**Hand-over after the visit to the regional school board**

The board runs vocational colleges and wants a table-top six-axis robot arm for teaching, light handling and drink-serving displays. It buys by open tender, about 200 arms a year. The price ceiling is €9,000 per arm without controller, and we can spend at most €10,000 on tooling.

**Work.** 3 kg at the tool plate. At least 620 mm from the base's upright axis to the wrist centre. Every joint must manage 110°/s, and the arm must return to a taught point within 0.1 mm. The base and the forearm must each turn at least 300°. In an emergency stop, count on 90 N at the tool plate.

**Fit.** The colleges' bench plates have six M8 threads, evenly spaced on a 202 mm circle; not all need be used. Tools follow ISO 9409-1-50-4-M6. Two people carry the arm between rooms, so 35 kg at most.

**Supply.** Our existing controller stands beside the bench. It has six 200 V servo channels, two 24 V brake outputs and 5 V for position sensors. Its mean mains draw is 360 W. Its cable ends in a size 10B plug with 42 shrouded contacts and earth.

**Safety.** Students stand close by. No cables outside the arm. It must not sink when power is cut. A joint that runs away at full speed with full load must come to rest without damage.

**Surroundings and care.** Indoors, with dust, daily wiping and the odd spilled drink, which must not reach the drives. College technicians must be able to change worn drive parts on site with hand tools.

**Our means.** Sheet-metal work, welding, turning, milling, printing, moulding, painting, anodising and board assembly, here or nearby. Foundries, forges and extruders quote on request, and drives and bearings come from the usual dealers.

## Design

### The stretched arm sets the torques

The worst pose is level and fully stretched. Axis 2 stands 40 mm ahead of axis 1, the elbow 295 mm further on. The wrist centre lies 125 mm up and 340 mm along from the elbow, or 362 mm. Reach is 40 + 295 + 362 = 697 mm, so the required 620 mm comes with the elbow still bent, clear of the stretched pose where control is poor.

The tool face is 164 mm past the wrist centre. At axis 2 the payload asks 3 × 9.81 × 0.82 = 24 N m. With the arm's own weight I estimate 80 N m there and 35 N m at axis 3, to be confirmed by weighing. With the tool level, axes 4 and 5 see up to 3 × 9.81 × 0.164 = 4.8 N m, and about 6 N m with the wrist.

### Gears without backlash

Returning within 0.1 mm at 861 mm from axis 1 allows 0.4 arc minutes. A planetary gear with 3 arc minutes of play would let the tool wander 0.75 mm. All six joints therefore get strain-wave reducers, although they cost more. Axes 1 to 5 have 100:1 hollow reducers, and axis 6 a compact 80:1 one.

A motor in line with reducer 2 would stand 119 mm outboard of it. I lay motors 1 to 5 parallel to their reducers and join them by toothed belts. Motor 2 then lies across the shoulder, through windows in both cheeks, and motor 5 sits 135 mm back from the wrist. The belts add 2:1 on axes 1 to 3 and 40:28 on axes 4 and 5. Stock belt lengths set the centre distances.

### Motors sized joint by joint

The 360 W supply and the price both argue against one large motor everywhere. Allowing for seal drag and 70% efficiency:

- Axis 2: a 200 W motor gives (0.64 × 2 − 0.45) × 70 = 58 N m, too little for 80. A 400 W motor gives (1.27 × 2 − 0.45) × 70 = 146 N m, so the reducer's 87 N m governs.
- Axis 3: 100 W would give (0.32 × 2 − 0.3) × 70 = 24 N m against 35. 200 W gives 69 N m, and the reducer allows 52.
- Axis 1 lifts nothing. With its 200 W motor the joint is rated at 56 N m, and 175 N m peak for acceleration.
- Axes 4 and 5 have 100 W and 50 W, rated at 11 and 10 N m against about 6.
- Axis 6 has 50 W and 7.8 N m. The payload held 100 mm off its axis needs 3 N m.

The slowest joint is axis 2 at 133°/s, where its motor turns at about 4,500 rpm. That is above the rated 3,000 rpm but below the 6,000 rpm limit, so full speed is for short moves.

The 90 N emergency load puts 90 × 0.164 = 15 N m on axis 5, whose peak is 36. At axis 2 it gives 74 N m. With the arm's standing weight that makes 130 N m against a peak of 204, before the arm's own inertia.

### Joints held from both sides

Axes 2, 3 and 5 sit in forks, with the reducer on one side and a thin ball bearing on the other. A single-sided joint would save parts, but would leave all the tilt to the reducer and no large opening for cables. The bearings have 70, 55 and 40 mm bores and run on hollow stub axles. Each axle has 0.3 mm of room all round. It takes its centre from the bearing before it is clamped, so two separate plates need not be bored in line.

The upper arm is a central link bolted to two kidney-shaped plates. One solid piece could not close round the elbow, which goes in from the side. The link's waist is 66 mm thick, with a cable tunnel between walls of 13 and 19 mm. Axes 1, 4 and 6 rely on their reducers' own output bearings.

### Stopping a runaway without losing travel

Long, soft buffers keep forces low but use up angle. On axis 1 each is 97 mm long on a 65 mm radius, about 85°. Two of them fixed in the lug's path would leave far less than 300°. Instead, the turntable's lug strikes a steel block that slides in a groove in the base's neck, between the buffers. The lug lands flat at 171° either way. At peak torque it pushes with 175 / 0.077 = 2,270 N.

Axis 4 has the same conflict. A fixed dog takes 28° and two 24 mm buffers another 56°, leaving 276°. A dog that slides 24° gives the forearm 350° of controlled travel.

On axes 2 and 3 a lug runs in a hidden arc groove between polyurethane (TPU) buffers. These are 75 Shore D, as they must stop a falling arm within 4.4 and 3.2 mm; axes 1 and 4 use 60 Shore D.

Axis 3 lowers the forearm to 60° only, and its buffer ends by 64°, because the bare tool plate can meet the upper arm from 70°. In normal use this keeps the wrist centre at least 285 mm from axis 2.

The two brake outputs go to axes 2 and 3, which lift the most weight. Their brakes hold 1.27 × 202 = 257 N m and 0.64 × 202 = 129 N m.

### Cables through the joints, drinks kept out

The 42 contacts are just enough: 18 phases, 4 brake wires, 12 data wires, 6 screens and 2 for the sensors' supply. The harness runs up through reducer 1, the stub axles and reducer 4. Acetal sleeves keep it off the spinning shafts of reducers 1 and 4. It is clipped on each side of every joint it crosses and lies loose between, with 410 mm over axis 1. Nothing crosses axis 6.

A radial seal closes the elbow round the forearm, and two O-rings seal motor 6 and its reducer to the ring between them. Rubber gaskets 0.5 mm thick seal the side covers, their spacers and the elbow cap. Without them, liquid could pass belt 2 and 200 V plugs before it meets a gutter. The hood and the front panel are bedded in silicone sealant, which a knife parts. Liquid that creeps under the front panel or the shoulder covers falls into three drained gutters, walled off from belt 1.

### Milled from stock, because tooling is capped

Die-cast links would be cheaper each, but a set of dies costs many times €10,000, and the bearing seats would still need machining. At 200 a year the links and covers are milled, or turned and milled, from 6061-T6 and anodised. This asks for pocket corners mostly of 6.5 or 8.5 mm radius, and for important seats and dowel holes to share a set-up. Disc cutters hollow the link and elbow from inside to save weight.

The front panel and base plate are laser-cut 5052. Stub axles are turned in one chucking, so that journal and flange run true. Stop block, lug and dog are C45 steel, because they pass the blows on through small faces. Buffers are milled from plate, gaskets are cut from nitrile rubber sheet, and the battery strap is printed in PA12.

### Building and servicing

The shoulder is built up on the turntable with its motors, then bolted to the base from below. The drive-side kidney plate, elbow and idle plate follow, then forearm and wrist. The harness goes in before the covers.

The foot takes five M8 bolts; the cable inlet occupies the sixth place. Motor plates slide 3 mm in slots to tension the belts. The harness parts at plugs under the shoulder and forearm covers, so that belts 1 and 4 can come off over it. Zero marks then restore the positions of the sensors that were unplugged.

With belt 2 or 3 off, no brake holds that joint. Before loosening either belt, the technician therefore locks the joint at its zero mark with a 6 mm steel pin from the service kit. It goes through the idle cheek into the link, or through the idle plate into the elbow. At 60 mm from axis 2, 80 N m puts 1,330 N on the pin, or 47 N/mm². The pins are 80 mm long, so that the covers cannot close over them. In any other pose the arm must be propped. Without the pins, both holes would let liquid from the gaps beside the turning link and elbow reach the 200 V plugs. Aluminium tape therefore closes them under the cable covers; the technician peels it off for the pin and sticks on a new piece afterwards.

### Check against the brief

- Payload, 3 kg: to be tested. On estimated weights axis 2 carries 80 of its 87 N m with the load at the tool plate, and axis 5 allows the load's centre about 130 mm beyond it. Brakes on motors 4 to 6 and the longer wrist they need will narrow both margins, and may use up the 7 N m left at axis 2. That load must be worked out again with them; if it passes 87 N m, reducer 2 must grow.
- Reach: met, 697 mm. Speed: met for short moves, 133°/s at the slowest joint against 110.
- Turning: met, 340° at the base and 350° at the forearm.
- Return within 0.1 mm: to be tested, as belts and links also give.
- Emergency load: to be tested. The drives' peak torques cover the 90 N, but the arm's inertia adds to it.
- Mass: met, at an estimated 30 kg against 35.
- Bench, tool and controller plug: met, with five M8 holes on a 202 mm circle, four M6 threads on 50 mm, and a size 10B inlet with 42 pins and earth.
- Mean draw of 360 W: to be tested. The motors' ratings total 1,000 W, so they cannot all work hard for long.
- No outside cables: met.
- No sinking without power: missed at the wrist. Axes 4 to 6 have no brakes, so a loaded wrist may sink. Motors 4 to 6 need power-off brakes, for which at least elbow and wrist must grow, as motors 4 and 6 have under 2 mm behind them. With every contact taken, these must share the two brake outputs, whose current limit is to be checked.
- Runaway: to be crash-tested on axes 2 to 4; missed on axis 1 if its drive pushes on, on axis 5, which has no stops, and on axis 3 with a tool that reaches more than 25 mm past the plate. Axis 1's buffer takes about 19 J in its 18 mm stroke, enough for the moving arm alone. The drive at peak torque adds 175 × 18 / 65 = 48 J and would ram the block against the neck, so larger buffers have to be worked out. Axis 5 needs buffered stops, which cost it some turn at both ends, where the wrist already comes within 2° of the forearm. Axis 6 has no stops either, but no cable to wind up, so it can turn on until its new brake halts it. At 210°/s, 3 kg held 100 mm off its axis carries ½ × 3 × 0.37² = 0.2 J; that halt is to be tested.
- Spilled drinks: missed at motor 2, to be tested elsewhere. Liquid can run in past the turning link, through a 3 mm gap above the front panel, so motor 2 needs a drip tray over it that drains to the front gutter. The drive cheek is hollowed beside the motor, so how the tray seals against it has to be worked out.
- Dust and daily wiping: to be tested. Dust can enter by the same gap; whether that needs a wiper must be settled with the tray. The manual must name a neutral cleaner, as alkaline ones attack anodising.
- Service with hand tools: to be tested for belts, motors and reducers; missed for the three ball bearings, which are bonded in and need heat to release. A light press fit, still to be worked out, must replace the adhesive, so that a bearing puller can draw them.
- Price and tooling: not costed; both must be before release, against €9,000 per arm and €10,000. Milling from stock, stock belts and motors sized by joint serve them; three more brakes do not.

One more limit remains. Before axis 3 comes to rest at 64°, a tool that reaches more than 25 mm past the plate can meet the upper arm, so the controller must guard that region. A runaway ignores the controller, so the stop must halt axis 3 sooner, which costs more reach close to the base. Its angle has to be worked out from the longer wrist and the colleges' longest tool.

The model below does not yet have the three brakes with their longer wrist, the larger buffers on axis 1, the stops on axis 5, the earlier stop on axis 3, the drip tray or the new bearing fits. Nor does it list the sealant, the tape and the service pins. It cannot be released without them.

design.py (build123d, millimetres) builds the pieces and their assembly, and ends with product, the parts list, where each made piece names the folder of its shop programs. Its other words: bodies: what moves as one, the first standing still; joins: how the copies of a body hold; joints: a tree, each at 0 in the pose drawn; stops: copies that meet at the end of a range; couples: gears, screws, belts and cables; followers: pushed along until they touch; order: each copy with the way it comes from, and how far; show: about six seconds of the product at work; stands: false if it is held, hung or bolted down; mounted: what a wall, door or bench holds; pushed: stays until it is moved on; yearly: how many are made in a year; spec: the ratings, loads, sizes and flows of such a product; drives: what moves each axis; tools: tool points with their payload; unit: two parts of one bought reducer or screw; harnesses: wires and cables with their ends, holds and runs, cut to length; tolerances: datums, sizes and fits that matter, by piece. Part 1 of 4:

FILE: design.py
"""Table-top six-axis arm, 3 kg payload: anodised 6061 links, AC servos, toothed belts and strain-wave reducers."""

import functools
import math
from collections import defaultdict, namedtuple

from build123d import *


# ---------------------------------------------------------------- axes (the arm faces -y; belts on +x, cables on -x)
SHOULDER_HEIGHT, SHOULDER_AHEAD = 300, 40
LINK_LENGTH, BOW = 150, 10.5  # each half of the upper arm, and its lean
ELBOW_RISE, FOREARM_LENGTH, TOOL_LENGTH = 125, 340, 164
WRIST_TILT = 4

# Axes 1 to 4 meet a buffered stop past them, whose stroke ends short of any cover. The lugs of axes 5 and 6 are zero marks, and pass each other.
# The bare tool plate meets the central link from 70 on axis 3, whose buffer ends by 64. Within these limits the controller must also keep longer tools off the arm
RANGE = {1: (-170, 170), 2: (-70, 110), 3: (-95, 60), 4: (-190, 160), 5: (-200, 30), 6: (-180, 180)}

# ---------------------------------------------------------------- fits and threads
FIT = 0.04  # taken off pilots and spigots
CASING_PLAY, GEAR_PLAY = 0.03, 0.02  # the reducers' h7 casings in H7 seats; the spigot that centres reducer 6
SEAT_PLAY, JOURNAL_PLAY = 0.02, 0.02  # outer rings are bonded into H7 seats; inner rings slide on g7 journals
SEAL_PRESS = 0.3  # DIN 3760, rubber-covered
FLOAT = 1  # between an idle bearing and its stub axle's shoulder
STUB_FLOAT = 0.3  # all round a stub axle and its screws: it takes its centre from the bearing before it is clamped
LEAD_IN = 0.5
CORNER = 6.5  # inside corners of pockets
DEEP_CORNER = 8.5
PITCH = {3: 0.5, 4: 0.7, 5: 0.8, 6: 1.0}
CLEARANCE = {3: 3.4, 4: 4.5, 5: 5.5, 6: 6.6, 8: 9}
COUNTERBORE = {3: 6.2, 4: 8, 5: 10, 6: 11, 8: 14}
SINK_D = 6.8  # ISO 10642 M3
DOWEL_D, DOWEL_PRESS_D, DOWEL_SLIP_D, DOWEL_LENGTH = 5, 4.98, 5.02, 12  # pressed into one piece, sliding in the other
POST_LENGTH, DRIVER_HOLE = 30, 9.5
MARK_D, MARK_LENGTH, MARK_W = 2.5, 5, 9  # zero notches and lugs

# ---------------------------------------------------------------- base and turntable
FOOT_R, FOOT_TOP, NECK_R, CONE_TOP, NECK_TOP = 115, 18, 73, 53, 66
FOOT_CIRCLE, FOOT_SEAT, FOOT_EDGE = 202, 14, 1.5
CAVITY_R, BASE_WEB, WELL_R = 91, (37, 46), 59
BASE_PLATE_T = 2
BOX_W, BOX_Z, BOX_BACK, BOX_EDGE = 93, (7, 50), 107, 8
BOX_WAY = (60, 35)  # panel cut-out of size 10B
SOCKET_HOLES = (83, 32)  # heavy-duty connector, size 10B
SOCKET_Z = sum(BOX_Z) / 2
STOP_AT, STOP_Y, STOP_Z = 171, (74, 87), (58.5, 71)  # axis 1's lug lands flat on the stop block at this angle
# The stop block's shoe slides in a groove in the neck, between two polyurethane buffers of 60 Shore D.
# Its stroke squeezes one by 18 mm of 97, to about 1.9 kN and 19 J: the stretched arm with 3 kg at full speed. Then it meets the neck.
GROOVE_R, GROOVE_W, GROOVE_FLOOR, GROOVE_SPAN = 65, 8, 47, 210
SHOE_SPAN, SHOE_PLAY, SHOE_TOP, STOP_GATE = 46, 0.1, 66.5, (50, 58)  # the gate's width and sill
BUFFER_SIZE, BUFFER_PRELOAD = (7, 16), 0.4
STOP_LUG_W, STOP_LUG_Y, STOP_LUG_TOE, STOP_LUG_FLARE = 12, 80, 64, 12.5
HUB_FLAT = 70  # beside the lug
TABLE_R, TABLE_Z, HUB_BOTTOM = 106, (87, 106), 67
SPIGOT_R, SPIGOT_BOTTOM = 58, 52
TAB_W, TAB_BACK = 70, 126
CHANNEL_W, CHANNEL_FLOOR = 56, 91  # belt 1
RISER_T = 10
# What creeps under the panel or the covers falls into gutters that are walled off from belt 1's well. Gutters and well drain downward.
GUTTERS = [(80, 24, (0, -72)), (34, 68, (77, 0)), (34, 68, (-77, 0))]
DRAIN_D, DRAINS = 4.5, [(28, -76), (-28, -76), (84, 0), (-84, 0), (0, 100)]

# ---------------------------------------------------------------- shoulder (y and z from axis 2; the hood's from axis 1 and the floor)
HEAD_R, HIP, HIP_R = 73, (53, -128), 62
CHEEK_FRONT, COVER_FRONT = -47, -41
CHEEK_BOTTOM = TABLE_Z[1] - SHOULDER_HEIGHT
INNER_X, CHEEK_X, SHOULDER_SPACER_T = 40, 72.5, 4
RIM, CHEEK_FOOT, CHEEK_WINDOW = 3, 17, (56, -96)
IDLE_FLOOR, LEDGE_X, RELIEF_X, MOTOR_X = 46, 49, 56, 62  # pocket floors in cheeks and kidney plates
PANEL_W, PANEL_H, PANEL_T, PANEL_GAP = 132, 134, 3, 0.2
HOOD_X, HOOD_KNEE, HOOD_FACET, HOOD_BACK, HOOD_FRONT, HOOD_TOP = 64, 84, 30, 132, 31, 258
HOOD_WALL, HOOD_CORNER, EAR_T, EAR_HOLE = 2.5, 10.5, 11, (22, 243)
HOOD_LIP = (10, 245)  # the roof runs on between the cheeks, to 1.3 from the link's boss
HOOD_CHANNEL = (HOOD_KNEE, 243)  # floor (y) and roof (z), between the ears
HOOD_STEPS = [(HOOD_KNEE, 238), (92, 238), (100, 238), (108, 238), (115, 235), (122, 232), (HOOD_BACK - HOOD_WALL, 222)]
BOARD_SIZE, BOARD_T, BOARD_AT, BOARD_HOLES, BOARD_LIFT = (56, 44), 1.6, (70, -150), (48, 36), 5
PACK_SIZE, PACK_AT, STRAP_T = (52, 30, 15), (11, -72), 2  # two ER14505 cells

# ---------------------------------------------------------------- upper arm
KNEE_R, LUG_R = 68, 61
BOSS_X, WAIST_X, WAIST_BLENDS = 38.5, 33, (50, 42)  # behind and in front
KIDNEY_X, KIDNEY_SPACER_T = 74, 7
KNEE_CIRCLE, KNEE_WINDOW_R, KIDNEY_RELIEF = 116, 50, (98, 30, (4, 85))
BARREL_RELIEF = (71, (128, 66), 7.5)  # radius, centre and depth; barrel and cap dip in here at the top of axis 3's travel
OUTPUT_X, LINK_WEB_X = 34, 24
LINK_BORE_R, CHAMBER_R, CHAMBER_X = 43, 68, (-23, 14)
TUNNEL_R, TUNNEL_X, TUNNEL_Z = 40, (-20, CHAMBER_X[1]), (31, 101)  # two sweeps of a disc cutter

# ---------------------------------------------------------------- elbow (y from axis 3)
LUG_X, BARREL_R, ELBOW_FRONT, ELBOW_BACK = 39.5, 57, -59, 40
NECK_FRONT, BARREL_BEVEL, BEVEL_GAP = -56, 2, 24
LUG_WEB_X, LUG_BORE_R = 24, 34.5
LUG_CHAMBER = (-10, 46, (-27, 21))  # centre, radius, from and to
BARREL_CHAMBER = (52, (-46, -4))
BELT_FLOOR, LEDGE_Y, BARREL_BORE_R = 22, 6, 40
NEST_W, NEST_Z, NEST_FLOOR = 46, (8, 82), -47.5  # room of motor 4
DOG_RADII, DOG_H, DOG_REACH = (49.5, 56.5), 6, 14  # the dog under the barrel's mouth; the root's key lands flat on it this many degrees from its middle
CAP_BOTTOM, CAP_DRAFT, CAP_CROWN, CAP_CROWN_R, CAP_NOSE = -122, 8, (36, -14), 45, 14
CAP_STEPS = [(14, 5, -113, 35), (20, 5.5, -90, 26), (26, 6.5, -67, 18), (34, 8, -37, 6)]  # depth, inset, from and to z

# ---------------------------------------------------------------- forearm (y from axis 5) and wrist (from axis 5 to the tool)
ROOT_R, ROOT_SHOULDER, ROOT_LENGTH, KEY_LENGTH, KEY_R, KEY_W, KEY_BLEND = 49, 52, 144, 28, 56.5, 8, 4.2
ROOT_WEB, ROOT_BORES, ROOT_CHAMBER = 10, (31, 34), (45, (58, 99))
FORK_X, HEEL_Y, HEEL_R, DRUM_R, THROAT_Y = 50, 170, 51.5, 48.5, 67
FORK_WEB, FORK_WALL_Y, THROAT_WALL, FORK_WAY_R = (31, 37), 196, 12, 25
HUB_X, HUB_R, FLANGE_T = 36, 27, 4
DRUM_X, DRUM_BLEND, WRIST_R, WRIST_END = 39.5, 4, 38.5, 93
SEAM_DEPTH, SEAM_TOP = 0.4, -32  # down the front of the barrel
DRUM_WEB, DRUM_CHAMBER, WRIST_BORE_R, WRIST_FLOOR = (-8, 3.5), (41, (-29, -8)), 31, 38
PLUG_WAY, PLUG_WAY_Z = (20, 36, (-17.5, 0)), -12  # for the plugs of motor 6
COLLAR_ROOM = 12.5
RING_T = 5
RING_PILOTS, MOTOR_SINK, CUP_SPIGOT = (2, 3), 3, (16.5, 2.5)
COLLAR_T, NOSE_R, NOSE_END, BAR_R, BAR_TURN, BAR_EDGE = 16, 31.5, 149, 37, 22.5, 2
TOOL_CIRCLE, TOOL_RECESS, TOOL_PIN, TOOL_WEB = 50, 31.5, 6, 8

# ---------------------------------------------------------------- stops of axes 2 to 4
# A lug runs in an arc groove between two polyurethane buffers, which fill the groove at the end of their stroke.
# On axis 2 it is a steel block, tenoned into the drive cheek; on axis 3 it is one with the drive plate. On axis 4 it is the shoe of a greased dog,
# which the root's key pushes along over the last 24 degrees, so that the forearm has its 350 degrees and never a whole turn.
#   Axis 2: 75 Shore D, 4.4 mm of stroke.
#   Axis 3: 75 Shore D, 3.2 mm of stroke.
#   Axis 4: 60 Shore D, 4.3 mm of stroke.
Stop = namedtuple("Stop", "radii depth lug_at lug_length buffer_w buffer_length")
STOPS = {2: Stop((48.5, 68.5), 20, 270, 44, 16, 20), 3: Stop((40.5, 58), 12.5, 180, 11, 13, 15), 4: Stop((45, 52.5), 9, 270, 25, 6, 24)}
STOP_CORNER, STOP_PLAY, STOP_MARGIN, BUFFER_FOOT = 3.2, 0.5, 0.25, 8  # the margin lies between limit and buffer, in degrees
TENON_RADII, TENON_DEPTH, LUG_LIFT, LUG_SCREW_TURN = (56, 68), 5, 1, 14  # the lift clears the tips of the reducer's screws

# ---------------------------------------------------------------- covers
GASKET_T = 0.5  # on both faces of each spacer, within the spacer's thickness; also under the forearm's covers and the elbow's cap
Cover = namedtuple("Cover", "x depth bevel_w bevel_h screws")
SHOULDER_COVER = Cover(CHEEK_X + SHOULDER_SPACER_T, 22.5, 12, 12, [(0, 67), (-35, -69), (-35, -181), (78, -71), (109, -166)])
KIDNEY_COVER = Cover(KIDNEY_X + KIDNEY_SPACER_T, 23, 16 * math.tan(math.radians(41)), 16, [(-48.5, 112), (-59.5, 17), (59.5, 123), (60.5, -12)])
FOREARM_COVER = Cover(FORK_X + GASKET_T, 16.5 - GASKET_T, 12, 12, [(154, 45.5), (9, 43), (151, -42), (17, -41)])
COVER_WALL, COVER_SEAT, BOSS_R, SPACER_W = 2, 4, 5, 4

# ---------------------------------------------------------------- bought drive parts
Reducer = namedtuple("Reducer", "size d flange flange_circle flange_count out_d out out_circle out_count out_places pilot_d shaft_d bore screw shaft grams")
SIZE_25 = Reducer(25, 110, 26, 102, 12, 90, 15, 77, 16, 16, 60, 38, 29, 4, (-17, 44), (760, 610, 230))
SIZE_20 = Reducer(20, 90, 25, 84, 12, 75, 15, 62, 16, 16, 50, 30, 21, 3, (-17, 44), (510, 420, 170))
SIZE_17 = Reducer(17, 80, 23, 74, 12, 64, 14, 54, 16, 20, 45, 25, 19, 3, (-16, 38), (390, 300, 110))
SIZE_14 = Reducer(14, 70, 20.5, 64, 8, 54, 12, 44, 8, 12, 36, 20, 14, 3, (-38, 19.5), (270, 200, 80))
PILOT_H = 3
CUP_FLANGE, CUP_CIRCLE, CUP_R, CUP_LENGTH, CUP_OUT_R, CUP_OUT_CIRCLE = 5, 56, 24.5, 45, 15.5, 23  # reducer 6
Frame = namedtuple("Frame", "side flange pilot_d circle count screw shaft_d shaft rotor_d plate slots slot_screw")
FRAME_60 = Frame(60, 6.5, 50, 70, 4, 5, 14, 30, 28, (90, 62, 6), (76, 44), 4)
FRAME_40 = Frame(40, 5.5, 30, 46, 2, 4, 8, 25, 17, (42, 64, 5), (22, 55), 3)
Motor = namedtuple("Motor", "frame length stack brake front_sockets")
MOTOR_1, MOTOR_2, MOTOR_3 = Motor(FRAME_60, 69.5, 24, False, False), Motor(FRAME_60, 119, 46, True, False), Motor(FRAME_60, 100, 24, True, False)
MOTOR_4, WRIST_MOTOR = Motor(FRAME_40, 68.5, 30, False, True), Motor(FRAME_40, 56.5, 18, False, False)
SOCKET_BLOCK, SOCKET_OFF, SOCKET_PITCH = (9, 25, 7), 14, 13
Pulley = namedtuple("Pulley", "teeth bore width screw screw_length")
PULLEYS = {
    "Pulley 60T bore 38": Pulley(60, 38, 13, 4, 6),
    "Pulley 60T bore 30": Pulley(60, 30, 13, 4, 6),
    "Pulley 30T bore 14": Pulley(30, 14, 13, 4, 6),
    "Pulley 40T bore 25": Pulley(40, 25, 10, 3, 5),
    "Pulley 40T bore 20": Pulley(40, 20, 10, 3, 5),
    "Pulley 28T bore 8": Pulley(28, 8, 10, 3, 5),
}
Belt = namedtuple("Belt", "length width driven driver")
BELTS = {
    1: Belt(303, 9, "Pulley 60T bore 38", "Pulley 30T bore 14"),
    2: Belt(390, 9, "Pulley 60T bore 38", "Pulley 30T bore 14"),
    3: Belt(435, 9, "Pulley 60T bore 30", "Pulley 30T bore 14"),
    4: Belt(234, 6, "Pulley 40T bore 25", "Pulley 28T bore 8"),
    5: Belt(372, 6, "Pulley 40T bore 20", "Pulley 28T bore 8"),
}
BELT_PITCH, PITCH_LINE, BELT_BACK = 3, 0.38, 1.2  # HTD 3M
FLAT, SLOT_TRAVEL, JACK_GAP, ABUTMENT, JACK_RELIEF = 0.5, 3, 12, (8, 12), (14, 2.5)
CLIP_T, CLIP_W, CLIP_EYE = 1, 9, 5.5  # P-clips; the eye lies this far outside the loop
Ring = namedtuple("Ring", "bore d width")
BEARING_2, BEARING_3, BEARING_5, ROOT_SEAL = Ring(70, 90, 10), Ring(55, 72, 9), Ring(40, 52, 7), Ring(70, 85, 8)
O_RING, O_GROOVE = (34, 1.5), (2.1, 1.15)


# ================================================================ places
WAYS = {"+x": (1, 0, 0), "-x": (-1, 0, 0), "+y": (0, 1, 0), "-y": (0, -1, 0), "+z": (0, 0, 1), "-z": (0, 0, -1)}


def facing(origin, z_way, x_way):
    return Plane(origin, x_dir=WAYS[x_way], z_dir=WAYS[z_way]).location


def seats(frame, way, level, spots):
    """Places on the face at this level of a frame, each with its z along way; spots give the two other coordinates."""
    k = "xyz".index(way[1])
    return [frame * facing((*spot[:k], level, *spot[k:]), way, "+y" if k == 0 else "+x") for spot in spots]


def circle(d, count, start=0.0, centre=(0, 0)):
    turns = [math.radians(start + 360 * k / count) for k in range(count)]
    return [(centre[0] + d / 2 * math.cos(a), centre[1] + d / 2 * math.sin(a)) for a in turns]


def grid(size, centre=(0, 0)):
    return [(centre[0] + i * size[0] / 2, centre[1] + j * size[1] / 2) for i in (-1, 1) for j in (-1, 1)]


def pitch_r(pulley):
    return PULLEYS[pulley].teeth * BELT_PITCH / (2 * math.pi)


def centres(belt):
    """The centre distance that a stock belt gives."""
    large, small = pitch_r(belt.driven), pitch_r(belt.driver)
    spans = belt.length - math.pi * (large + small)
    return round((spans + math.sqrt(spans**2 - 8 * (large - small) ** 2)) / 4, 1)


WORLD = Location()
SHOULDER = Pos(0, -SHOULDER_AHEAD, SHOULDER_HEIGHT)
LINK = SHOULDER * Rot(-BOW, 0, 0)
KIDNEY = LINK * Pos(0, 0, LINK_LENGTH) * Rot(2 * BOW, 0, 0)
ELBOW = SHOULDER * Pos(0, 0, 2 * LINK_LENGTH * math.cos(math.radians(BOW)))
BARREL = ELBOW * Pos(0, 0, ELBOW_RISE)
ROOT = BARREL * facing((0, LEDGE_Y - SIZE_17.out, 0), "-y", "+x")
FOREARM = BARREL * Pos(0, -FOREARM_LENGTH, 0)
WRIST = FOREARM * Rot(-WRIST_TILT, 0, 0)
RING = WRIST * facing((0, 0, -WRIST_END), "-z", "+x")
NOSE = RING * Pos(0, 0, RING_T) * Rot(0, 0, BAR_TURN)
CUP = RING * Pos(0, 0, RING_T + RING_PILOTS[1])
TOOL = NOSE * Pos(0, 0, RING_PILOTS[1] + CUP_LENGTH)
TOOL_SEAT = WRIST_END + RING_T + RING_PILOTS[1] + CUP_LENGTH
TOOL_BACK, TOOL_FACE = NOSE_END + 0.5 - TOOL_SEAT, TOOL_LENGTH - TOOL_SEAT
SADDLE_Z = FOREARM_LENGTH - HEEL_Y + LEDGE_Y - SIZE_17.out
BASE_PLATE = Pos(0, 0, BASE_WEB[0] - POST_LENGTH - BASE_PLATE_T)
SOCKET = Pos(0, BOX_BACK, SOCKET_Z)
PANEL = SHOULDER * facing((0, CHEEK_FRONT, CHEEK_BOTTOM + PANEL_GAP + PANEL_H / 2), "-y", "+x")
BOARD = SHOULDER * facing((-IDLE_FLOOR - BOARD_LIFT, *BOARD_AT), "-x", "-y")
PACK = SHOULDER * facing((-IDLE_FLOOR, *PACK_AT), "-x", "-y")
SLEEVE = {1: Pos(0, 0, BASE_WEB[0]), 4: ROOT * facing((0, 0, ROOT_WEB), "-z", "+x")}
STUB = {
    2: SHOULDER * facing((-IDLE_FLOOR, 0, 0), "+x", "+z"),
    3: KIDNEY * facing((-IDLE_FLOOR, 0, LINK_LENGTH), "+x", "+z"),
    5: FOREARM * facing((-FORK_X, 0, 0), "+x", "+y"),
}
STUB_REACH = {2: IDLE_FLOOR - BOSS_X, 3: IDLE_FLOOR - LUG_X, 5: FORK_X - DRUM_X}
BEARING = {2: BEARING_2, 3: BEARING_3, 5: BEARING_5}
STUB_R = {axis: ring.bore / 2 + 2 for axis, ring in BEARING.items()}
LOCK_PIN_HOLE = (6.5, 15)  # diameter and depth, for the 6 mm service pins that lock axes 2 and 3 at zero
LOCK_PIN_AT = {2: seats(SHOULDER, "-x", -IDLE_FLOOR, [(45, 40)]), 3: seats(KIDNEY, "-x", -IDLE_FLOOR, [(-48, LINK_LENGTH)])}
SPAN = {axis: centres(belt) for axis, belt in BELTS.items()}
SIZE = {1: SIZE_25, 2: SIZE_25, 3: SIZE_20, 4: SIZE_17, 5: SIZE_14}
REDUCER = {  # on the flange's face toward the output; z points away from the output, x to the motor
    1: facing((0, 0, BASE_WEB[1] + SIZE_25.out), "+z", "+y"),
    2: SHOULDER * facing((LEDGE_X, 0, 0), "+x", "-z"),
    3: KIDNEY * facing((LEDGE_X, 0, LINK_LENGTH), "+x", "-z"),
    4: BARREL * facing((0, LEDGE_Y, 0), "+y", "-z"),
    5: FOREARM * facing((HUB_X - SIZE_14.out, 0, 0), "-x", "+y"),
}
CASING = {**REDUCER, 5: REDUCER[5] * Rot(0, 0, WRIST_TILT)}
SERVO = {1: MOTOR_1, 2: MOTOR_2, 3: MOTOR_3, 4: MOTOR_4, 5: WRIST_MOTOR, 6: WRIST_MOTOR}
MOTOR = {  # on the flange's face; z points along the shaft, x away from the reducer
    1: facing((0, SPAN[1], TABLE_Z[1] + RISER_T + FRAME_60.plate[2]), "-z", "+y"),
    2: SHOULDER * facing((MOTOR_X, 0, -SPAN[2]), "+x", "-z"),
    3: KIDNEY * facing((MOTOR_X, 0, LINK_LENGTH - SPAN[3]), "+x", "-z"),
    4: BARREL * facing((0, BELT_FLOOR, -SPAN[4]), "+y", "-z"),
    5: FOREARM * facing((FORK_WEB[1], SPAN[5], 0), "+x", "+y"),
    6: RING * Pos(0, 0, MOTOR_SINK) * Rot(0, 0, 180),
}
DRIVER = {axis: MOTOR[axis] * Pos(0, 0, SERVO[axis].frame.shaft - PULLEYS[belt.driver].width / 2) for axis, belt in BELTS.items()}
DRIVEN = {axis: REDUCER[axis] * Pos(0, 0, (REDUCER[axis].inverse() * DRIVER[axis]).position.Z) for axis in BELTS}
STOP_FACE = {  # on the grooved face; z points along the axis
    2: LINK * facing((BOSS_X, 0, 0), "+x", "+y"),
    3: ELBOW * facing((LUG_X, 0, 0), "+x", "+y"),
    4: BARREL * facing((0, ELBOW_FRONT, 0), "-y", "+x"),
}
DOG_TRAVEL = DOG_REACH - 180 - RANGE[4][0]
LUG_WAY = {2: (BOW - RANGE[2][1], BOW - RANGE[2][0]), 3: (BOW - RANGE[3][1], BOW - RANGE[3][0]), 4: (-DOG_TRAVEL, 0)}
BUFFER = [Pos(0, 0, GROOVE_FLOOR + BUFFER_SIZE[1] / 2) * Rot(0, flip, 0) for flip in (0, 180)]


def stop_angle(axis, length):
    """The angle that a length takes up along the middle of a stop's groove."""
    return math.degrees(2 * length / sum(STOPS[axis].radii))


def groove_ends(axis):
    stop, (low, high) = STOPS[axis], LUG_WAY[axis]
    beyond = stop_angle(axis, stop.lug_length / 2 + stop.buffer_length) + STOP_MARGIN
    return stop.lug_at + low - beyond, stop.lug_at + high + beyond


def socket_block(motor):
    """The foot of a motor's connector block; z points out of the sockets."""
    if motor.front_sockets:
        return Pos((motor.frame.side + SOCKET_BLOCK[0]) / 2 + 1, 0, -SOCKET_BLOCK[2] - 1)
    return facing((SOCKET_OFF, 0, -motor.length), "-z", "+x")


# ================================================================ fasteners and other repeated parts
PLACES = defaultdict(list)
LOCKED = ", thread lock"  # medium strength, on every cap screw and set screw


class Copies:
    """Some copies of one piece, numbered on from those before."""

    def __init__(self, piece, places):
        self.places = places
        self.names = [f"{piece}-{len(PLACES[piece]) + k + 1}" for k in range(len(places))]
        PLACES[piece] += places


class Screws(Copies):
    """One pattern of screws; grip is the length from under the head to the tapped piece."""

    def __init__(self, d, length, grip, places, kind="Cap screw"):
        super().__init__(f"{kind} M{d}x{length}" + LOCKED * (kind in ("Cap screw", "Set screw")), places)
        self.d, self.length, self.grip = d, length, grip


class Clip(Copies):
    """A P-clip and its screw, on a face or on a post, beside which its loop may hang. The loop lies toward side, in degrees about the seat."""

    def __init__(self, bore, seat, side, post=True, hanging=False):
        r, foot = bore / 2 + CLIP_T, 2 * CLIP_T
        head = seat[0] * Pos(0, 0, POST_LENGTH * post + foot)
        place = head * Rot(0, 0, side + 180) * Pos(-r - CLIP_EYE, 0, 0) * (Rot(180, 0, 0) if hanging else Pos(0, 0, -foot))
        super().__init__(CLIP_NAMES[bore], [place])
        self.post, self.screw = Screws(4, 6, 0, seat * post, "Tie post"), Screws(4, 8, foot, [head], "Button screw")
        self.loop, self.parts = place * Pos(0, 0, r), [self, self.post, self.screw]


class EarthScrew(Screws):
    """It clamps one ring for each wire on a washer that bites through the anodising; the wires leave at these angles about the seat."""

    def __init__(self, seat, *angles):
        self.washer = Copies("Serrated lock washer M4", seat)
        self.rings = [seat[0] * Pos(0, 0, LOCK_WASHER_T + k * EARTH_LUG_T) * Rot(0, 0, angle) for k, angle in enumerate(angles)]
        grip = LOCK_WASHER_T + len(angles) * EARTH_LUG_T
        super().__init__(4, 8, grip, [seat[0] * Pos(0, 0, grip)], "Earth screw")


def flange_spots(size):
    return circle(size.flange_circle, size.flange_count, 45)


def output_spots(size):
    """The two small sizes leave one place in each quarter free."""
    places = circle(size.out_circle, size.out_places, 180 / size.out_places)
    return [spot for k, spot in enumerate(places) if k % (size.out_places // 4) < size.out_count // 4]


def grub_seats(shaft_d, length, ways=("+x", "+y")):
    return [facing(Vector(WAYS[way]) * (shaft_d / 2 - FLAT + length), way, "+z") for way in ways]


def cover_screws(frame, cover, spacer, length):
    return [Screws(3, length, COVER_SEAT + spacer, seats(frame, way, side * (cover.x + COVER_SEAT), cover.screws)) for side, way in ((1, "+x"), (-1, "-x"))]


WASHER_T, LOCK_WASHER_T, EARTH_LUG_T = {3: 0.5, 4: 0.8}, 0.5, 1
FLANGE_SCREWS, OUTPUT_SCREWS, MOTOR_SCREWS, SLOT_SCREWS, SLOT_WASHERS, PLATE, WHEEL, PINION, WHEEL_GRUBS, PINION_GRUBS, JACK, JACK_NUT = ({} for _ in range(12))
for axis, flange_length, output_length, web in ((1, 35, 20, 9), (2, 35, 20, 10), (3, 30, 16, 10), (4, 30, 16, 10), (5, 30, 16, 10)):
    size, frame, belt = SIZE[axis], SERVO[axis].frame, BELTS[axis]
    thick, washer = frame.plate[2], WASHER_T[frame.slot_screw]
    flange_face = ("-z", 0) if axis == 5 else ("+z", size.flange)
    plate_face = ("-z", 0) if axis == 1 else ("+z", thick)
    FLANGE_SCREWS[axis] = Screws(size.screw, flange_length, size.flange, seats(CASING[axis], *flange_face, flange_spots(size)))
    OUTPUT_SCREWS[axis] = Screws(size.screw, output_length, web, seats(REDUCER[axis], "-z", -size.out - web, output_spots(size)))
    PLATE[axis] = Copies(f"Motor plate {frame.side}", [MOTOR[axis]])
    SLOT_WASHERS[axis] = Copies(f"Washer M{frame.slot_screw}", seats(MOTOR[axis], *plate_face, grid(frame.slots)))
    SLOT_SCREWS[axis] = Screws(frame.slot_screw, 2 * thick + 2, thick + washer, [place * Pos(0, 0, washer) for place in SLOT_WASHERS[axis].places])
    for wheels, grubs, name, place in ((WHEEL, WHEEL_GRUBS, belt.driven, DRIVEN[axis]), (PINION, PINION_GRUBS, belt.driver, DRIVER[axis])):
        pulley = PULLEYS[name]
        wheels[axis] = Copies(name, [place])
        grubs[axis] = Screws(pulley.screw, pulley.screw_length, 0, [place * seat for seat in grub_seats(pulley.bore, pulley.screw_length)], "Set screw")
    if frame is FRAME_60:
        edge = MOTOR[axis] * facing((-frame.plate[0] / 2, 0, thick / 2), "-x", "+y")
        JACK_NUT[axis] = Copies("Locknut M3", [edge])
        JACK[axis] = Screws(3, 16, JACK_GAP - 2, [edge * Pos(0, 0, JACK_GAP - 2)], "Jack bolt")
for axis, motor in SERVO.items():
    frame = motor.frame
    MOTOR_SCREWS[axis] = Screws(frame.screw, 2 * frame.plate[2], frame.flange, seats(MOTOR[axis], "-z", -frame.flange, circle(frame.circle, frame.count, 45)))

SHOULDER_COVER_SCREWS = cover_screws(SHOULDER, SHOULDER_COVER, SHOULDER_SPACER_T, 16)
KIDNEY_COVER_SCREWS = cover_screws(KIDNEY, KIDNEY_COVER, KIDNEY_SPACER_T, 16)
FOREARM_COVER_SCREWS = cover_screws(FOREARM, FOREARM_COVER, GASKET_T, 10)
PANEL_SCREWS = Screws(3, 8, PANEL_T, seats(PANEL, "+z", PANEL_T, grid((119, 117))), "Countersunk screw")
SOCKET_SCREWS = Screws(4, 10, 4, seats(SOCKET, "+y", 4, grid(SOCKET_HOLES)))
BOX_SCREWS = Screws(4, 45, 38.5, seats(WORLD, "+z", BOX_Z[0] + 38.5, [(-34, 93), (34, 93)]))
NOSE_SCREWS = Screws(3, 30, COLLAR_T + RING_T, seats(RING, "+z", RING_T + COLLAR_T, circle(70, 8)))
TOP_SCREW = Screws(4, 6, 0, seats(FOREARM, "+z", 52.2, [(0, 105)]))  # blanks the accessory hole
BAR_SCREW = Screws(3, 5, 0, seats(NOSE, "+y", BAR_R, [(0, COLLAR_T + 13)]), "Set screw")  # likewise
CHEEK_SCREWS = {side: Screws(6, 20, 10, seats(WORLD, "-z", TABLE_Z[1] - 10, grid((15, 124), (side * 58, 0)))) for side in (1, -1)}
CHEEK_DOWELS = {side: Copies("Dowel 5x12", seats(WORLD, "+z", TABLE_Z[1], [(side * 58, -46), (side * 58, 42)])) for side in (1, -1)}
RISER_SCREWS = Screws(4, 14, 5.5, seats(WORLD, "+z", TABLE_Z[1] + 5.5, grid((68, 40), (0, 72))))
HOOD_SCREWS = {
    1: Screws(3, 12, IDLE_FLOOR - INNER_X, seats(WORLD, "+x", IDLE_FLOOR, [EAR_HOLE])),
    -1: Screws(3, 12, IDLE_FLOOR - INNER_X, seats(WORLD, "-x", -IDLE_FLOOR, [EAR_HOLE])),
    0: Screws(3, 8, HOOD_WALL, seats(WORLD, "+y", HOOD_BACK, [(x, TABLE_Z[1] + RISER_T / 2) for x in (-12, 12)]), "Countersunk screw"),
}
LUG_SCREWS = Screws(4, 20, 12, seats(SHOULDER, "-x", INNER_X + TENON_DEPTH - 12, [circle(sum(TENON_RADII), 1, STOPS[2].lug_at + side * LUG_SCREW_TURN)[0] for side in (1, -1)]))
BUFFERS = {
    axis: Copies(f"{joint} buffer", [STOP_FACE[axis] * Pos(0, 0, -(STOPS[axis].depth + STOP_PLAY) / 2) * Rot(0, 0, end) * Rot(flip, 0, 0) for end, flip in zip(groove_ends(axis), (0, 180))])
    for axis, joint in ((2, "Shoulder"), (3, "Elbow"), (4, "Forearm"))
}
KNEE_SPOTS, KNEE_PINS = circle(KNEE_CIRCLE, 4, 45), circle(KNEE_CIRCLE, 2, 90)
KNEE_SCREWS = {1: Screws(5, 30, MOTOR_X - INNER_X, seats(KIDNEY, "+x", MOTOR_X, KNEE_SPOTS)), -1: Screws(5, 16, IDLE_FLOOR - INNER_X, seats(KIDNEY, "-x", -IDLE_FLOOR, KNEE_SPOTS))}
KNEE_DOWELS = {side: Copies("Dowel 5x12", seats(KIDNEY, way, side * INNER_X, KNEE_PINS)) for side, way in ((1, "+x"), (-1, "-x"))}
STUB_SCREWS = {axis: Screws(3, 8, FLANGE_T, seats(STUB[axis], "-z", -FLANGE_T, circle(BEARING[axis].bore + 16, 6, 30))) for axis in STUB}
SLEEVE_SCREWS = {axis: Screws(3, 8, 3, seats(SLEEVE[axis], "-z", -3, circle(SIZE[axis].bore + 9, 3, 30))) for axis in SLEEVE}
CAP_SPOTS = [(-33, 36), (33, 36), (-30, -98), (30, -98)]
CAP_SCREWS = Screws(3, 16, 10 + GASKET_T, seats(BARREL, "+y", ELBOW_BACK + 10, CAP_SPOTS))
FORK_SCREWS = Screws(4, 30, 20, seats(FOREARM, "-y", FORK_WALL_Y, grid((52, 60))))
HOLE_PLUGS = Copies("Blanking plug", [place * Pos(0, 0, FORK_WALL_Y - THROAT_Y) for place in FORK_SCREWS.places])
FORK_DOWEL = Copies("Dowel 5x12", seats(FOREARM, "-y", HEEL_Y + HEEL_R, [(-41.5, 0)]))
SIDE_Y = (THROAT_Y + THROAT_WALL / 2, FORK_WALL_Y + 10)
SIDE_SCREWS = Screws(4, 14, 5.5, seats(FOREARM, "+x", INNER_X + 5.5, [(y, z) for y in SIDE_Y for z in (-20, 20)]))
SIDE_DOWELS = Copies("Dowel 5x12", seats(FOREARM, "+x", INNER_X, [(y, 0) for y in SIDE_Y]))
CUP_SCREWS = Screws(3, 12, CUP_FLANGE, seats(CUP, "+z", CUP_FLANGE, circle(CUP_CIRCLE, 8, 22.5)))
CAM_GRUBS = Screws(3, 5, 0, [MOTOR[6] * Pos(0, 0, 10) * seat for seat in grub_seats(FRAME_40.shaft_d, 5)], "Set screw")
TOOL_SCREWS = Screws(4, 14, TOOL_WEB, seats(TOOL, "+z", TOOL_WEB, circle(CUP_OUT_CIRCLE, 6)))
BOARD_SPACERS = Copies("Board spacer", seats(BOARD, "+z", -BOARD_LIFT, grid(BOARD_HOLES)))
BOARD_SCREWS = Screws(3, 12, BOARD_T + BOARD_LIFT, seats(BOARD, "+z", BOARD_T, grid(BOARD_HOLES)))
STRAP_SCREWS = Screws(3, 8, STRAP_T, seats(PACK, "+z", STRAP_T, [(-33, 0), (33, 0)]))
BASE_POSTS = Screws(4, 6, 0, seats(WORLD, "-z", BASE_WEB[0], circle(150, 4, 45)), "Tie post")
BASE_PLATE_SCREWS = Screws(4, 8, BASE_PLATE_T, [place * Pos(0, 0, POST_LENGTH + BASE_PLATE_T) for place in BASE_POSTS.places], "Button screw")
CLIP_NAMES = {5: "Cable clip", **{bore: f"Cable clip {bore}" for bore in (7, 8, 10, 11)}}
CLIPS = {  # one on each side of every joint
    "base": Clip(11, seats(WORLD, "-z", BASE_WEB[0], [(-70, 0)]), 0, post=False),
    "column": Clip(11, seats(SHOULDER, "+x", -INNER_X, [(58, -122)]), 180),
    "cheek": Clip(10, seats(SHOULDER, "-x", -IDLE_FLOOR, [(-54, -15)]), 0, hanging=True),
    "link": Clip(10, seats(LINK, "-x", LINK_WEB_X, [(10, 24)]), 180, hanging=True),
    "knee": Clip(10, seats(KIDNEY, "-x", -IDLE_FLOOR, [(-52, -24)]), -30, hanging=True),
    "kidney": Clip(8, seats(KIDNEY, "-x", -IDLE_FLOOR, [(-20, 53)]), 210, hanging=True),
    "lug": Clip(8, seats(ELBOW, "-x", LUG_WEB_X, [(11, 15)]), 60, hanging=True),
    "elbow": Clip(7, seats(BARREL, "+y", BELT_FLOOR, [(-32, -35)]), 0),
    "fork": Clip(7, seats(FOREARM, "-x", FORK_WEB[0], [(SPAN[5], 38)]), 90, hanging=True),
    "throat": Clip(5, seats(FOREARM, "-x", -FORK_X, [(SIDE_Y[0], 15)]), 90, post=False),
    "drum": Clip(5, seats(WRIST, "-x", DRUM_WEB[0], [(-10, 5)]), 180, post=False),
}
AXLE_CLIPS = {"link": 2, "lug": 3, "drum": 5}
EARTH = {
    "base": EarthScrew(seats(WORLD, "-z", BASE_WEB[0], [(28, 45)]), 215),
    "shoulder": EarthScrew(seats(SHOULDER, "-x", -IDLE_FLOOR, [(50, -48)]), 75, 180),
    "upper arm": EarthScrew(seats(KIDNEY, "-x", -IDLE_FLOOR, [(22, -52)]), 270),
    "elbow": EarthScrew(seats(BARREL, "+y", BELT_FLOOR, [(40, -25)]), 125),
    "forearm": EarthScrew(seats(FOREARM, "-x", -FORK_X, [(SIDE_Y[0], -24)]), 10, 310),
    "wrist": EarthScrew(seats(WRIST, "-x", DRUM_WEB[0], [(2, 0)]), 130),
}


# ================================================================ sketches
def contour(*chain):
    """A closed outline, anticlockwise round discs (centre, radius). After each disc stands the radius of the arc to the next: 0 is straight, negative is hollow."""
    discs, joins = [(Vector(*centre), r) for centre, r in chain[::2]], chain[1::2]
    spans = []
    for (a, ra), (b, rb), radius in zip(discs, discs[1:] + discs[:1], joins):
        gap, way = (b - a).length, (b - a).normalized()
        left = Vector(-way.Y, way.X)
        if radius:
            along = ((radius - ra) ** 2 - (radius - rb) ** 2 + gap**2) / (2 * gap)
            centre = a + way * along + left * math.copysign(math.sqrt((radius - ra) ** 2 - along**2), radius)
            out_a, out_b = (a - centre) / (radius - ra), (b - centre) / (radius - rb)
        else:
            lean = (ra - rb) / gap
            out_a = out_b = way * lean - left * math.sqrt(1 - lean**2)
        spans.append((a + out_a * ra, Vector(-out_a.Y, out_a.X), b + out_b * rb, Vector(-out_b.Y, out_b.X), radius))
    with BuildSketch() as sketch:
        with BuildLine():
            for (start, heading, end, onward, radius), after in zip(spans, spans[1:] + spans[:1]):
                if radius:
                    TangentArc(start, end, tangent=heading)
                else:
                    Line(start, end)
                if (after[0] - end).length > 1e-6:
                    TangentArc(end, after[0], tangent=onward)
        make_face()
    return sketch.sketch


def lugged(r, tip, width, blend, edge=0):
    """A disc with a lug toward +y, blended in on both sides; edge rounds the lug's corners."""
    half = width / 2
    foot = math.sqrt((r + blend) ** 2 - (half + blend) ** 2)
    nose = [((side * (half - edge), tip - edge), edge) for side in (1, -1)]
    corners = [((half, foot), 0), *nose, ((-half, foot), 0)] if foot < tip else nose
    chain = [item for corner in corners for item in (corner, 0)]
    return contour(((0, 0), r), -blend, *chain[:-1], -blend)


def disc(r, at=(0, 0)):
    with BuildSketch() as sketch:
        with Locations(at):
            Circle(r)
    return sketch.sketch


def oblong(width, height, at=(0, 0), corner=0.0):
    with BuildSketch() as sketch:
        with Locations(at):
            RectangleRounded(width, height, corner) if corner else Rectangle(width, height)
    return sketch.sketch


def arc_slot(r, width, start, end):
    with BuildSketch() as sketch:
        SlotArc(Edge.make_circle(r, start_angle=start, end_angle=end), width)
    return sketch.sketch


def sector(radii, start, end, corner=0.0):
    """The part of a ring between two angles."""
    with BuildSketch() as sketch:
        with BuildLine():
            inner = CenterArc((0, 0), radii[0], start, end - start)
            outer = CenterArc((0, 0), radii[1], start, end - start)
            Line(inner @ 0, outer @ 0)
            Line(inner @ 1, outer @ 1)
        make_face()
        if corner:
            fillet(sketch.vertices(), corner)
    return sketch.sketch


def narrowed(radii, by):
    return radii[0] + by, radii[1] - by


def wedge(angle, reach, apex=0.0):
    """It opens toward +y."""
    half = (reach - apex) * math.tan(math.radians(angle / 2))
    with BuildSketch() as sketch:
        Polygon((0, apex), (half, reach), (-half, reach), align=None)
    return sketch.sketch


def hollow(outline, wall, bosses=(), above=-500.0, below=500.0, corner=CORNER, dent=None):
    """A pocket inside an outline and between two heights, with bosses and the wall round a dent (radius, centre) left standing and all corners rounded for the cutter."""
    with BuildSketch() as sketch:
        add(outline)
        offset(amount=-wall - corner)
        with Locations((0, (above + below) / 2)):
            Rectangle(1000, below - above - 2 * corner, mode=Mode.INTERSECT)
        if bosses:
            with Locations(*bosses):
                Circle(BOSS_R + corner, mode=Mode.SUBTRACT)
        if dent:
            add(disc(dent[0] + wall + corner, dent[1]), mode=Mode.SUBTRACT)
        offset(amount=corner)
    return sketch.sketch


@functools.cache
def shoulder_blank():
    """The shoulder cover's outline, run on below the turntable so that its bevel leaves the bottom edge square."""
    low, r = CHEEK_BOTTOM - 25, 25
    return contour(((COVER_FRONT + r, low), r), 0, ((HIP[0] + HIP_R - r, low), r), 0, (HIP, HIP_R), -65, ((0, 0), HEAD_R), 0, ((COVER_FRONT - 9, -77), -9), 0)


@functools.cache
def shoulder_outline():
    with BuildSketch() as sketch:
        add(shoulder_blank())
        split(bisect_by=Plane.ZX.offset(CHEEK_BOTTOM + 0.3))
    return sketch.sketch


@functools.cache
def cheek_outline():
    return contour(((CHEEK_FRONT, CHEEK_BOTTOM), 0), 0, ((HIP[0] + HIP_R, CHEEK_BOTTOM), 0), 0, (HIP, HIP_R), -65, ((0, 0), HEAD_R), 0, ((CHEEK_FRONT - 9, -60), -9), 0)


@functools.cache
def kidney_outline():
    return contour(((0, 0), KNEE_R), 600, ((0, LINK_LENGTH), LUG_R), -200)


@functools.cache
def forearm_outline():
    return contour(((0, 0), DRUM_R), -700, ((HEEL_Y, 0), HEEL_R), 1500)


@functools.cache
def keyhole(bottom):
    """The elbow's barrel and neck, seen along axis 4."""
    with BuildSketch() as sketch:
        Circle(BARREL_R)
        Rectangle(2 * LUG_X, -bottom, align=(Align.CENTER, Align.MAX))
        fillet([v for v in sketch.vertices() if v.Y < -1], 16)
    return sketch.sketch


def cap_profile():
    return contour(((ELBOW_BACK, CAP_BOTTOM - 1), 0), 0, ((ELBOW_BACK + CAP_NOSE, CAP_BOTTOM - 1), 0), 0, (CAP_CROWN, CAP_CROWN_R), 0, ((ELBOW_BACK, BARREL_R + 1.5), 0), 0)


# ================================================================ features, each added to the part being built
PLANES = {"x": Plane.YZ, "y": Plane.XZ, "z": Plane.XY}
HANGING = (Align.CENTER, Align.CENTER, Align.MAX)
STANDING = (Align.CENTER, Align.CENTER, Align.MIN)


def pad(sketch, along, start, end, mode=Mode.ADD):
    way = Vector(WAYS["+" + along])
    extrude(Pos(way * start) * (PLANES[along] * sketch), end - start, dir=way, mode=mode)


def cut(sketch, along, start, end):
    pad(sketch, along, start, end, Mode.SUBTRACT)


def turn(profile):
    """A half section (r, z) revolved about z."""
    with BuildSketch(Plane.XZ) as section:
        Polygon(*profile, align=None)
    revolve(section.sketch, Axis.Z)


def seat_bore(r, along, mouth, floor, at=(0, 0)):
    """A locating bore with a lead-in at its mouth."""
    with Locations(*seats(WORLD, ("+" if mouth > floor else "-") + along, mouth, [at])):
        Cylinder(r, abs(mouth - floor), align=HANGING, mode=Mode.SUBTRACT)
        Cone(r, r + LEAD_IN, LEAD_IN, align=HANGING, mode=Mode.SUBTRACT)


def within(frame, places, down=0.0):
    return [frame.inverse() * place * Pos(0, 0, -down) for place in places]


def bore(places, d, depth):
    with Locations(*places):
        Cylinder(d / 2, depth, align=HANGING, mode=Mode.SUBTRACT)


def blind(places, d, depth, drill_d, beyond):
    """A tapped or reamed hole, with the drilled hole and the drill's point beyond it."""
    bore(places, d, depth)
    bore(places, drill_d, depth + beyond)
    with Locations(*within(WORLD, places, depth + beyond)):
        Cone(0, drill_d / 2, drill_d / 2 * math.tan(math.radians(20)), align=HANGING, mode=Mode.SUBTRACT)


def threaded(places, d, depth):
    blind(places, d, depth, d - PITCH[d], 2 * PITCH[d])


def tap(frame, screws, through=0.0):
    mouths = within(frame, screws.places, screws.grip)
    if through:
        bore(mouths, screws.d, through)
    else:
        threaded(mouths, screws.d, screws.length - screws.grip + 2 * PITCH[screws.d])


def clear(frame, screws, sunk=0.0):
    bore(within(frame, screws.places), CLEARANCE[screws.d], screws.grip)
    if sunk:
        bore(within(frame, screws.places, -sunk), COUNTERBORE[screws.d], sunk)

def ream(frame, dowels, sliding=False, through=0.0):
    mouths = [place * Rot(180 * sliding, 0, 0) for place in within(frame, dowels.places)]
    d = DOWEL_SLIP_D if sliding else DOWEL_PRESS_D
    if through:
        bore(mouths, d, through)
    else:
        blind(within(WORLD, mouths, -1), d, DOWEL_LENGTH / 2 + 1.5, DOWEL_D - 0.2, 1.5)


def notch(x, outward, at):
    """A zero mark on the edge of the face at x."""
    bore(seats(WORLD, "+x" if outward > 0 else "-x", x, [at]), MARK_D, MARK_LENGTH)


def front_of(r, lean, centre=(0, 0)):
    """The foremost point of a boss on a leaning link."""
    return circle(2 * r, 1, 180 - lean, centre)[0]


def motor_window(frame, axis, depth):
    side = SERVO[axis].frame.side + 4
    with BuildSketch(within(frame, [MOTOR[axis]])[0]) as window:
        RectangleRounded(side + SLOT_TRAVEL, side, CORNER)
    extrude(window.sketch, -depth, mode=Mode.SUBTRACT)


def abutment(frame, axis):
    """The block that a jack bolt pushes against, and the relief in which its head and locknut turn."""
    length, _, thick = FRAME_60.plate
    face = within(frame, [MOTOR[axis] * Pos(-length / 2 - JACK_GAP, 0, 0)])[0]
    with Locations(face):
        Box(*ABUTMENT, thick, align=(Align.MAX, Align.CENTER, Align.MIN))
    with BuildSketch(face * Pos(0, 0, thick / 2)) as relief:
        RectangleRounded(JACK_GAP + SLOT_TRAVEL, JACK_RELIEF[0], 3.2, align=(Align.MIN, Align.CENTER))
    extrude(relief.sketch, thick / 2 + JACK_RELIEF[1], both=True, mode=Mode.SUBTRACT)


def lug_section(axis, radii, corner=1.0, play=0.0):
    stop = STOPS[axis]
    half = stop_angle(axis, stop.lug_length / 2 - play)
    return sector(narrowed(radii, play), stop.lug_at - half, stop.lug_at + half, corner)


def stop_groove(frame, axis):
    groove = sector(STOPS[axis].radii, *groove_ends(axis), STOP_CORNER)
    extrude(within(frame, [STOP_FACE[axis]])[0] * groove, -STOPS[axis].depth, mode=Mode.SUBTRACT)


# ================================================================ base
BASE_PROFILE = [
    (CAVITY_R, 0), (FOOT_R - LEAD_IN, 0), (FOOT_R, LEAD_IN), (FOOT_R, FOOT_TOP - FOOT_EDGE), (FOOT_R - FOOT_EDGE, FOOT_TOP + FOOT_EDGE),
    (NECK_R, CONE_TOP), (NECK_R, NECK_TOP), (WELL_R, NECK_TOP), (WELL_R, BASE_WEB[1]),
    (SIZE_25.pilot_d / 2 + LEAD_IN, BASE_WEB[1]), (SIZE_25.pilot_d / 2, BASE_WEB[1] - LEAD_IN), (SIZE_25.pilot_d / 2, BASE_WEB[1] - PILOT_H - 0.5),
    (SIZE_25.bore / 2 - 0.5, BASE_WEB[1] - PILOT_H - 0.5), (SIZE_25.bore / 2 - 0.5, BASE_WEB[0]), (CAVITY_R - 6, BASE_WEB[0]), (CAVITY_R, BASE_WEB[0] - 5),
]  # fmt: skip


def make_base():
    with BuildPart() as base:
        turn(BASE_PROFILE)
        with BuildSketch(Plane.XY.offset(BOX_Z[0])) as slot:
            Rectangle(BOX_W + 0.3, 2 * FOOT_R, align=(Align.CENTER, Align.MIN))
            Circle(NECK_R + 0.3, mode=Mode.SUBTRACT)
            fillet(slot.vertices().group_by(Axis.Y)[0], CORNER)
        extrude(amount=NECK_TOP, mode=Mode.SUBTRACT)
        cut(arc_slot(GROOVE_R, GROOVE_W, 90 - GROOVE_SPAN / 2, 90 + GROOVE_SPAN / 2), "z", GROOVE_FLOOR, NECK_TOP)
        cut(oblong(STOP_GATE[0], NECK_R, (0, NECK_R)) - disc(GROOVE_R), "z", STOP_GATE[1], NECK_TOP)
        feet = circle(FOOT_CIRCLE, 6, 90)[1:]
        bore(seats(WORLD, "+z", FOOT_SEAT, feet), CLEARANCE[8], FOOT_SEAT)
        bore(seats(WORLD, "+z", CONE_TOP, feet), COUNTERBORE[8], CONE_TOP - FOOT_SEAT)
        clear(WORLD, OUTPUT_SCREWS[1])
        tap(WORLD, BOX_SCREWS, through=BOX_Z[0])
        for screws in (SLEEVE_SCREWS[1], EARTH["base"]):
            tap(WORLD, screws, through=BASE_WEB[1] - BASE_WEB[0])
        for screws in (BASE_POSTS, CLIPS["base"].screw):
            tap(WORLD, screws)
    return base.part


def make_base_plate():
    with BuildPart() as plate:
        pad(disc(CAVITY_R - 0.5), "z", 0, BASE_PLATE_T)
        clear(BASE_PLATE, BASE_PLATE_SCREWS)
    return plate.part


def make_connector_box():
    with BuildPart() as box:
        with BuildSketch(Plane.XZ) as end:
            with Locations((0, SOCKET_Z)):
                Rectangle(BOX_W, BOX_Z[1] - BOX_Z[0])
            fillet(end.vertices().group_by(Axis.Y)[-1], BOX_EDGE)
        extrude(amount=-BOX_BACK)
        with BuildSketch() as plan:
            Rectangle(BOX_W, BOX_BACK, align=(Align.CENTER, Align.MIN))
            Circle(NECK_R + 0.5, mode=Mode.SUBTRACT)
            fillet(plan.vertices().group_by(Axis.Y)[0], CORNER)
        extrude(amount=NECK_TOP, mode=Mode.INTERSECT)
        cut(oblong(*BOX_WAY, (0, SOCKET_Z), CORNER), "y", 0, BOX_BACK)
        tap(WORLD, SOCKET_SCREWS)
        clear(WORLD, BOX_SCREWS, sunk=5)
    return box.part


def make_stop_block():
    lean = 180 - STOP_AT
    nose = wedge(2 * lean, STOP_Y[1], STOP_LUG_W / 2 / math.sin(math.radians(lean)))
    shoe = arc_slot(GROOVE_R, GROOVE_W - SHOE_PLAY, 0, 180) & wedge(SHOE_SPAN, NECK_R)
    with BuildPart() as block:
        pad(shoe, "z", GROOVE_FLOOR, STOP_Z[0])
        with BuildSketch(Plane.XY.offset(STOP_Z[0])) as bridge:
            add(nose)
            Circle(GROOVE_R, mode=Mode.SUBTRACT)
            add(shoe)
            fillet(bridge.vertices().sort_by_distance((0, GROOVE_R, 0))[:2], 2.2)
        extrude(amount=SHOE_TOP - STOP_Z[0])
        pad(nose - oblong(NECK_R, 2 * STOP_Y[0]), "z", SHOE_TOP, STOP_Z[1])
    return block.part


def make_stop_buffer():
    """A curved strip with room to swell, and a head that is pressed into the groove's end."""
    (width, height), end = BUFFER_SIZE, 90 + GROOVE_SPAN / 2
    head = circle(2 * GROOVE_R, 1, end)[0]
    with BuildPart() as buffer:
        with BuildSketch() as plan:
            add(arc_slot(GROOVE_R, width, 90, end))
            add(wedge(SHOE_SPAN - 2 * math.degrees(BUFFER_PRELOAD / GROOVE_R), NECK_R), mode=Mode.SUBTRACT)
            add(Rot(0, 0, end) * disc((GROOVE_W + BUFFER_PRELOAD) / 2, (GROOVE_R, 0)))
            fillet([corner for corner in plan.vertices() if 0 < corner.Y - head[1] < GROOVE_W], CORNER)
        extrude(amount=height / 2, both=True)
    return buffer.part


def joint_buffer(axis):
    """A curved block with room to swell on both flanks, and a foot that is pressed into the groove's end."""
    stop = STOPS[axis]
    span, foot, middle = stop_angle(axis, stop.buffer_length), stop_angle(axis, BUFFER_FOOT), sum(stop.radii) / 2
    with BuildPart() as buffer:
        with BuildSketch():
            add(sector(narrowed(stop.radii, -BUFFER_PRELOAD / 2), 0, 2 * span, STOP_CORNER))
            add(sector(narrowed(stop.radii, -1), span, 3 * span), mode=Mode.SUBTRACT)
            for side in (1, -1):
                add(arc_slot(middle + side * (stop.buffer_w / 2 + STOP_CORNER), 2 * STOP_CORNER, foot, 2 * span), mode=Mode.SUBTRACT)
        extrude(amount=(stop.depth - STOP_PLAY) / 2, both=True)
    return buffer.part


def make_shoulder_buffer():
    return joint_buffer(2)


def make_elbow_buffer():
    return joint_buffer(3)


def make_forearm_buffer():
    return joint_buffer(4)


def sleeve_profile(axis):
    """A liner that keeps the harness off a reducer's spinning hollow shaft."""
    size, flange = SIZE[axis], SLEEVE_SCREWS[axis].grip
    r, length = size.bore / 2 - 0.55, OUTPUT_SCREWS[axis].grip + size.out + size.shaft[1] + 2
    inside = size.bore / 2 - 2
    return [(inside + 1.5, -flange), (r + 10, -flange), (r + 10, 0), (r, 0), (r, length - 0.3), (r - 0.3, length), (inside + 0.6, length), (inside, length - 0.6), (inside, 1.5 - flange)]


def sleeve(axis):
    with BuildPart() as liner:
        turn(sleeve_profile(axis))
        clear(SLEEVE[axis], SLEEVE_SCREWS[axis])
    return liner.part


def make_base_sleeve():
    return sleeve(1)


def make_forearm_sleeve():
    return sleeve(4)


# ================================================================ shoulder
def stop_lug():
    """Seen from the front: flat flanks that flare into the table."""
    half, r, top = STOP_LUG_W / 2, STOP_LUG_FLARE, TABLE_Z[0]
    with BuildSketch() as sketch:
        with Locations((0, top)):
            Rectangle(2 * half, top - STOP_LUG_TOE, align=(Align.CENTER, Align.MAX))
            Rectangle(2 * (half + r), r, align=(Align.CENTER, Align.MAX))
        with Locations((half + r, top - r), (-half - r, top - r)):
            Circle(r, mode=Mode.SUBTRACT)
    return sketch.sketch


def make_turntable():
    ledge, top = REDUCER[1].position.Z, TABLE_Z[1]
    with BuildPart() as table:
        pad(lugged(TABLE_R, TAB_BACK, TAB_W, CORNER), "z", *TABLE_Z)
        pad(disc(NECK_R), "z", HUB_BOTTOM, TABLE_Z[0])
        cut(oblong(NECK_R, 2 * TABLE_Z[0]), "y", -NECK_R, -HUB_FLAT)
        pad(stop_lug(), "y", -STOP_LUG_Y, -HUB_FLAT)
        cut(disc(STOP_Y[0]), "z", STOP_LUG_TOE, HUB_BOTTOM)
        pad(disc(SPIGOT_R), "z", SPIGOT_BOTTOM, HUB_BOTTOM)
        cut(oblong(CHANNEL_W, SPAN[1] + CHANNEL_W, (0, SPAN[1] / 2), CHANNEL_W / 2 - 1), "z", CHANNEL_FLOOR, top)
        cut(disc(SIZE_25.d / 2 + 1), "z", CHANNEL_FLOOR, top)
        for gutter in GUTTERS:
            cut(oblong(*gutter, DEEP_CORNER), "z", CHANNEL_FLOOR, top)
        bore(seats(WORLD, "+z", CHANNEL_FLOOR, DRAINS), DRAIN_D, CHANNEL_FLOOR - TABLE_Z[0])
        seat_bore(SIZE_25.d / 2, "z", CHANNEL_FLOOR, ledge)
        cut(disc(SIZE_25.out_d / 2 + 1), "z", SPIGOT_BOTTOM, ledge)
        tap(WORLD, FLANGE_SCREWS[1], through=ledge - SPIGOT_BOTTOM)
        tap(WORLD, RISER_SCREWS)
        for side in (1, -1):
            clear(WORLD, CHEEK_SCREWS[side], sunk=9)
            ream(WORLD, CHEEK_DOWELS[side])
    return table.part


def make_motor_riser():
    half, back = INNER_X - 0.5, HOOD_BACK - HOOD_WALL
    front = SPAN[1] - FRAME_60.plate[0] / 2 - JACK_GAP - ABUTMENT[0]
    side = [(10, front), (half, 42), (half, back - 16), (half - 11, back)]
    with BuildPart() as riser:
        with BuildSketch(Plane.XY.offset(TABLE_Z[1])):
            Polygon(*side, *[(-x, y) for x, y in side[::-1]], align=None)
            with Locations((0, SPAN[1])):
                Circle(CHANNEL_W / 2, mode=Mode.SUBTRACT)
        extrude(amount=RISER_T)
        abutment(WORLD, 1)
        clear(WORLD, RISER_SCREWS, sunk=5)
        tap(WORLD, SLOT_SCREWS[1], through=RISER_T)
        tap(WORLD, HOOD_SCREWS[0])
    return riser.part


def motor_plate(axis):
    frame = SERVO[axis].frame
    length, width, thick = frame.plate
    with BuildPart() as plate:
        with BuildSketch():
            RectangleRounded(length, width, 7)
            with Locations(*grid(frame.slots)):
                SlotCenterToCenter(SLOT_TRAVEL, CLEARANCE[frame.slot_screw], mode=Mode.SUBTRACT)
        extrude(amount=thick)
        seat_bore(frame.pilot_d / 2, "z", 0, thick)
        tap(MOTOR[axis], MOTOR_SCREWS[axis], through=thick)
        if axis in JACK:
            threaded(within(MOTOR[axis], JACK_NUT[axis].places), 3, 10)
    return plate.part


def make_motor_plate_60():
    return motor_plate(2)


def make_motor_plate_40():
    return motor_plate(5)
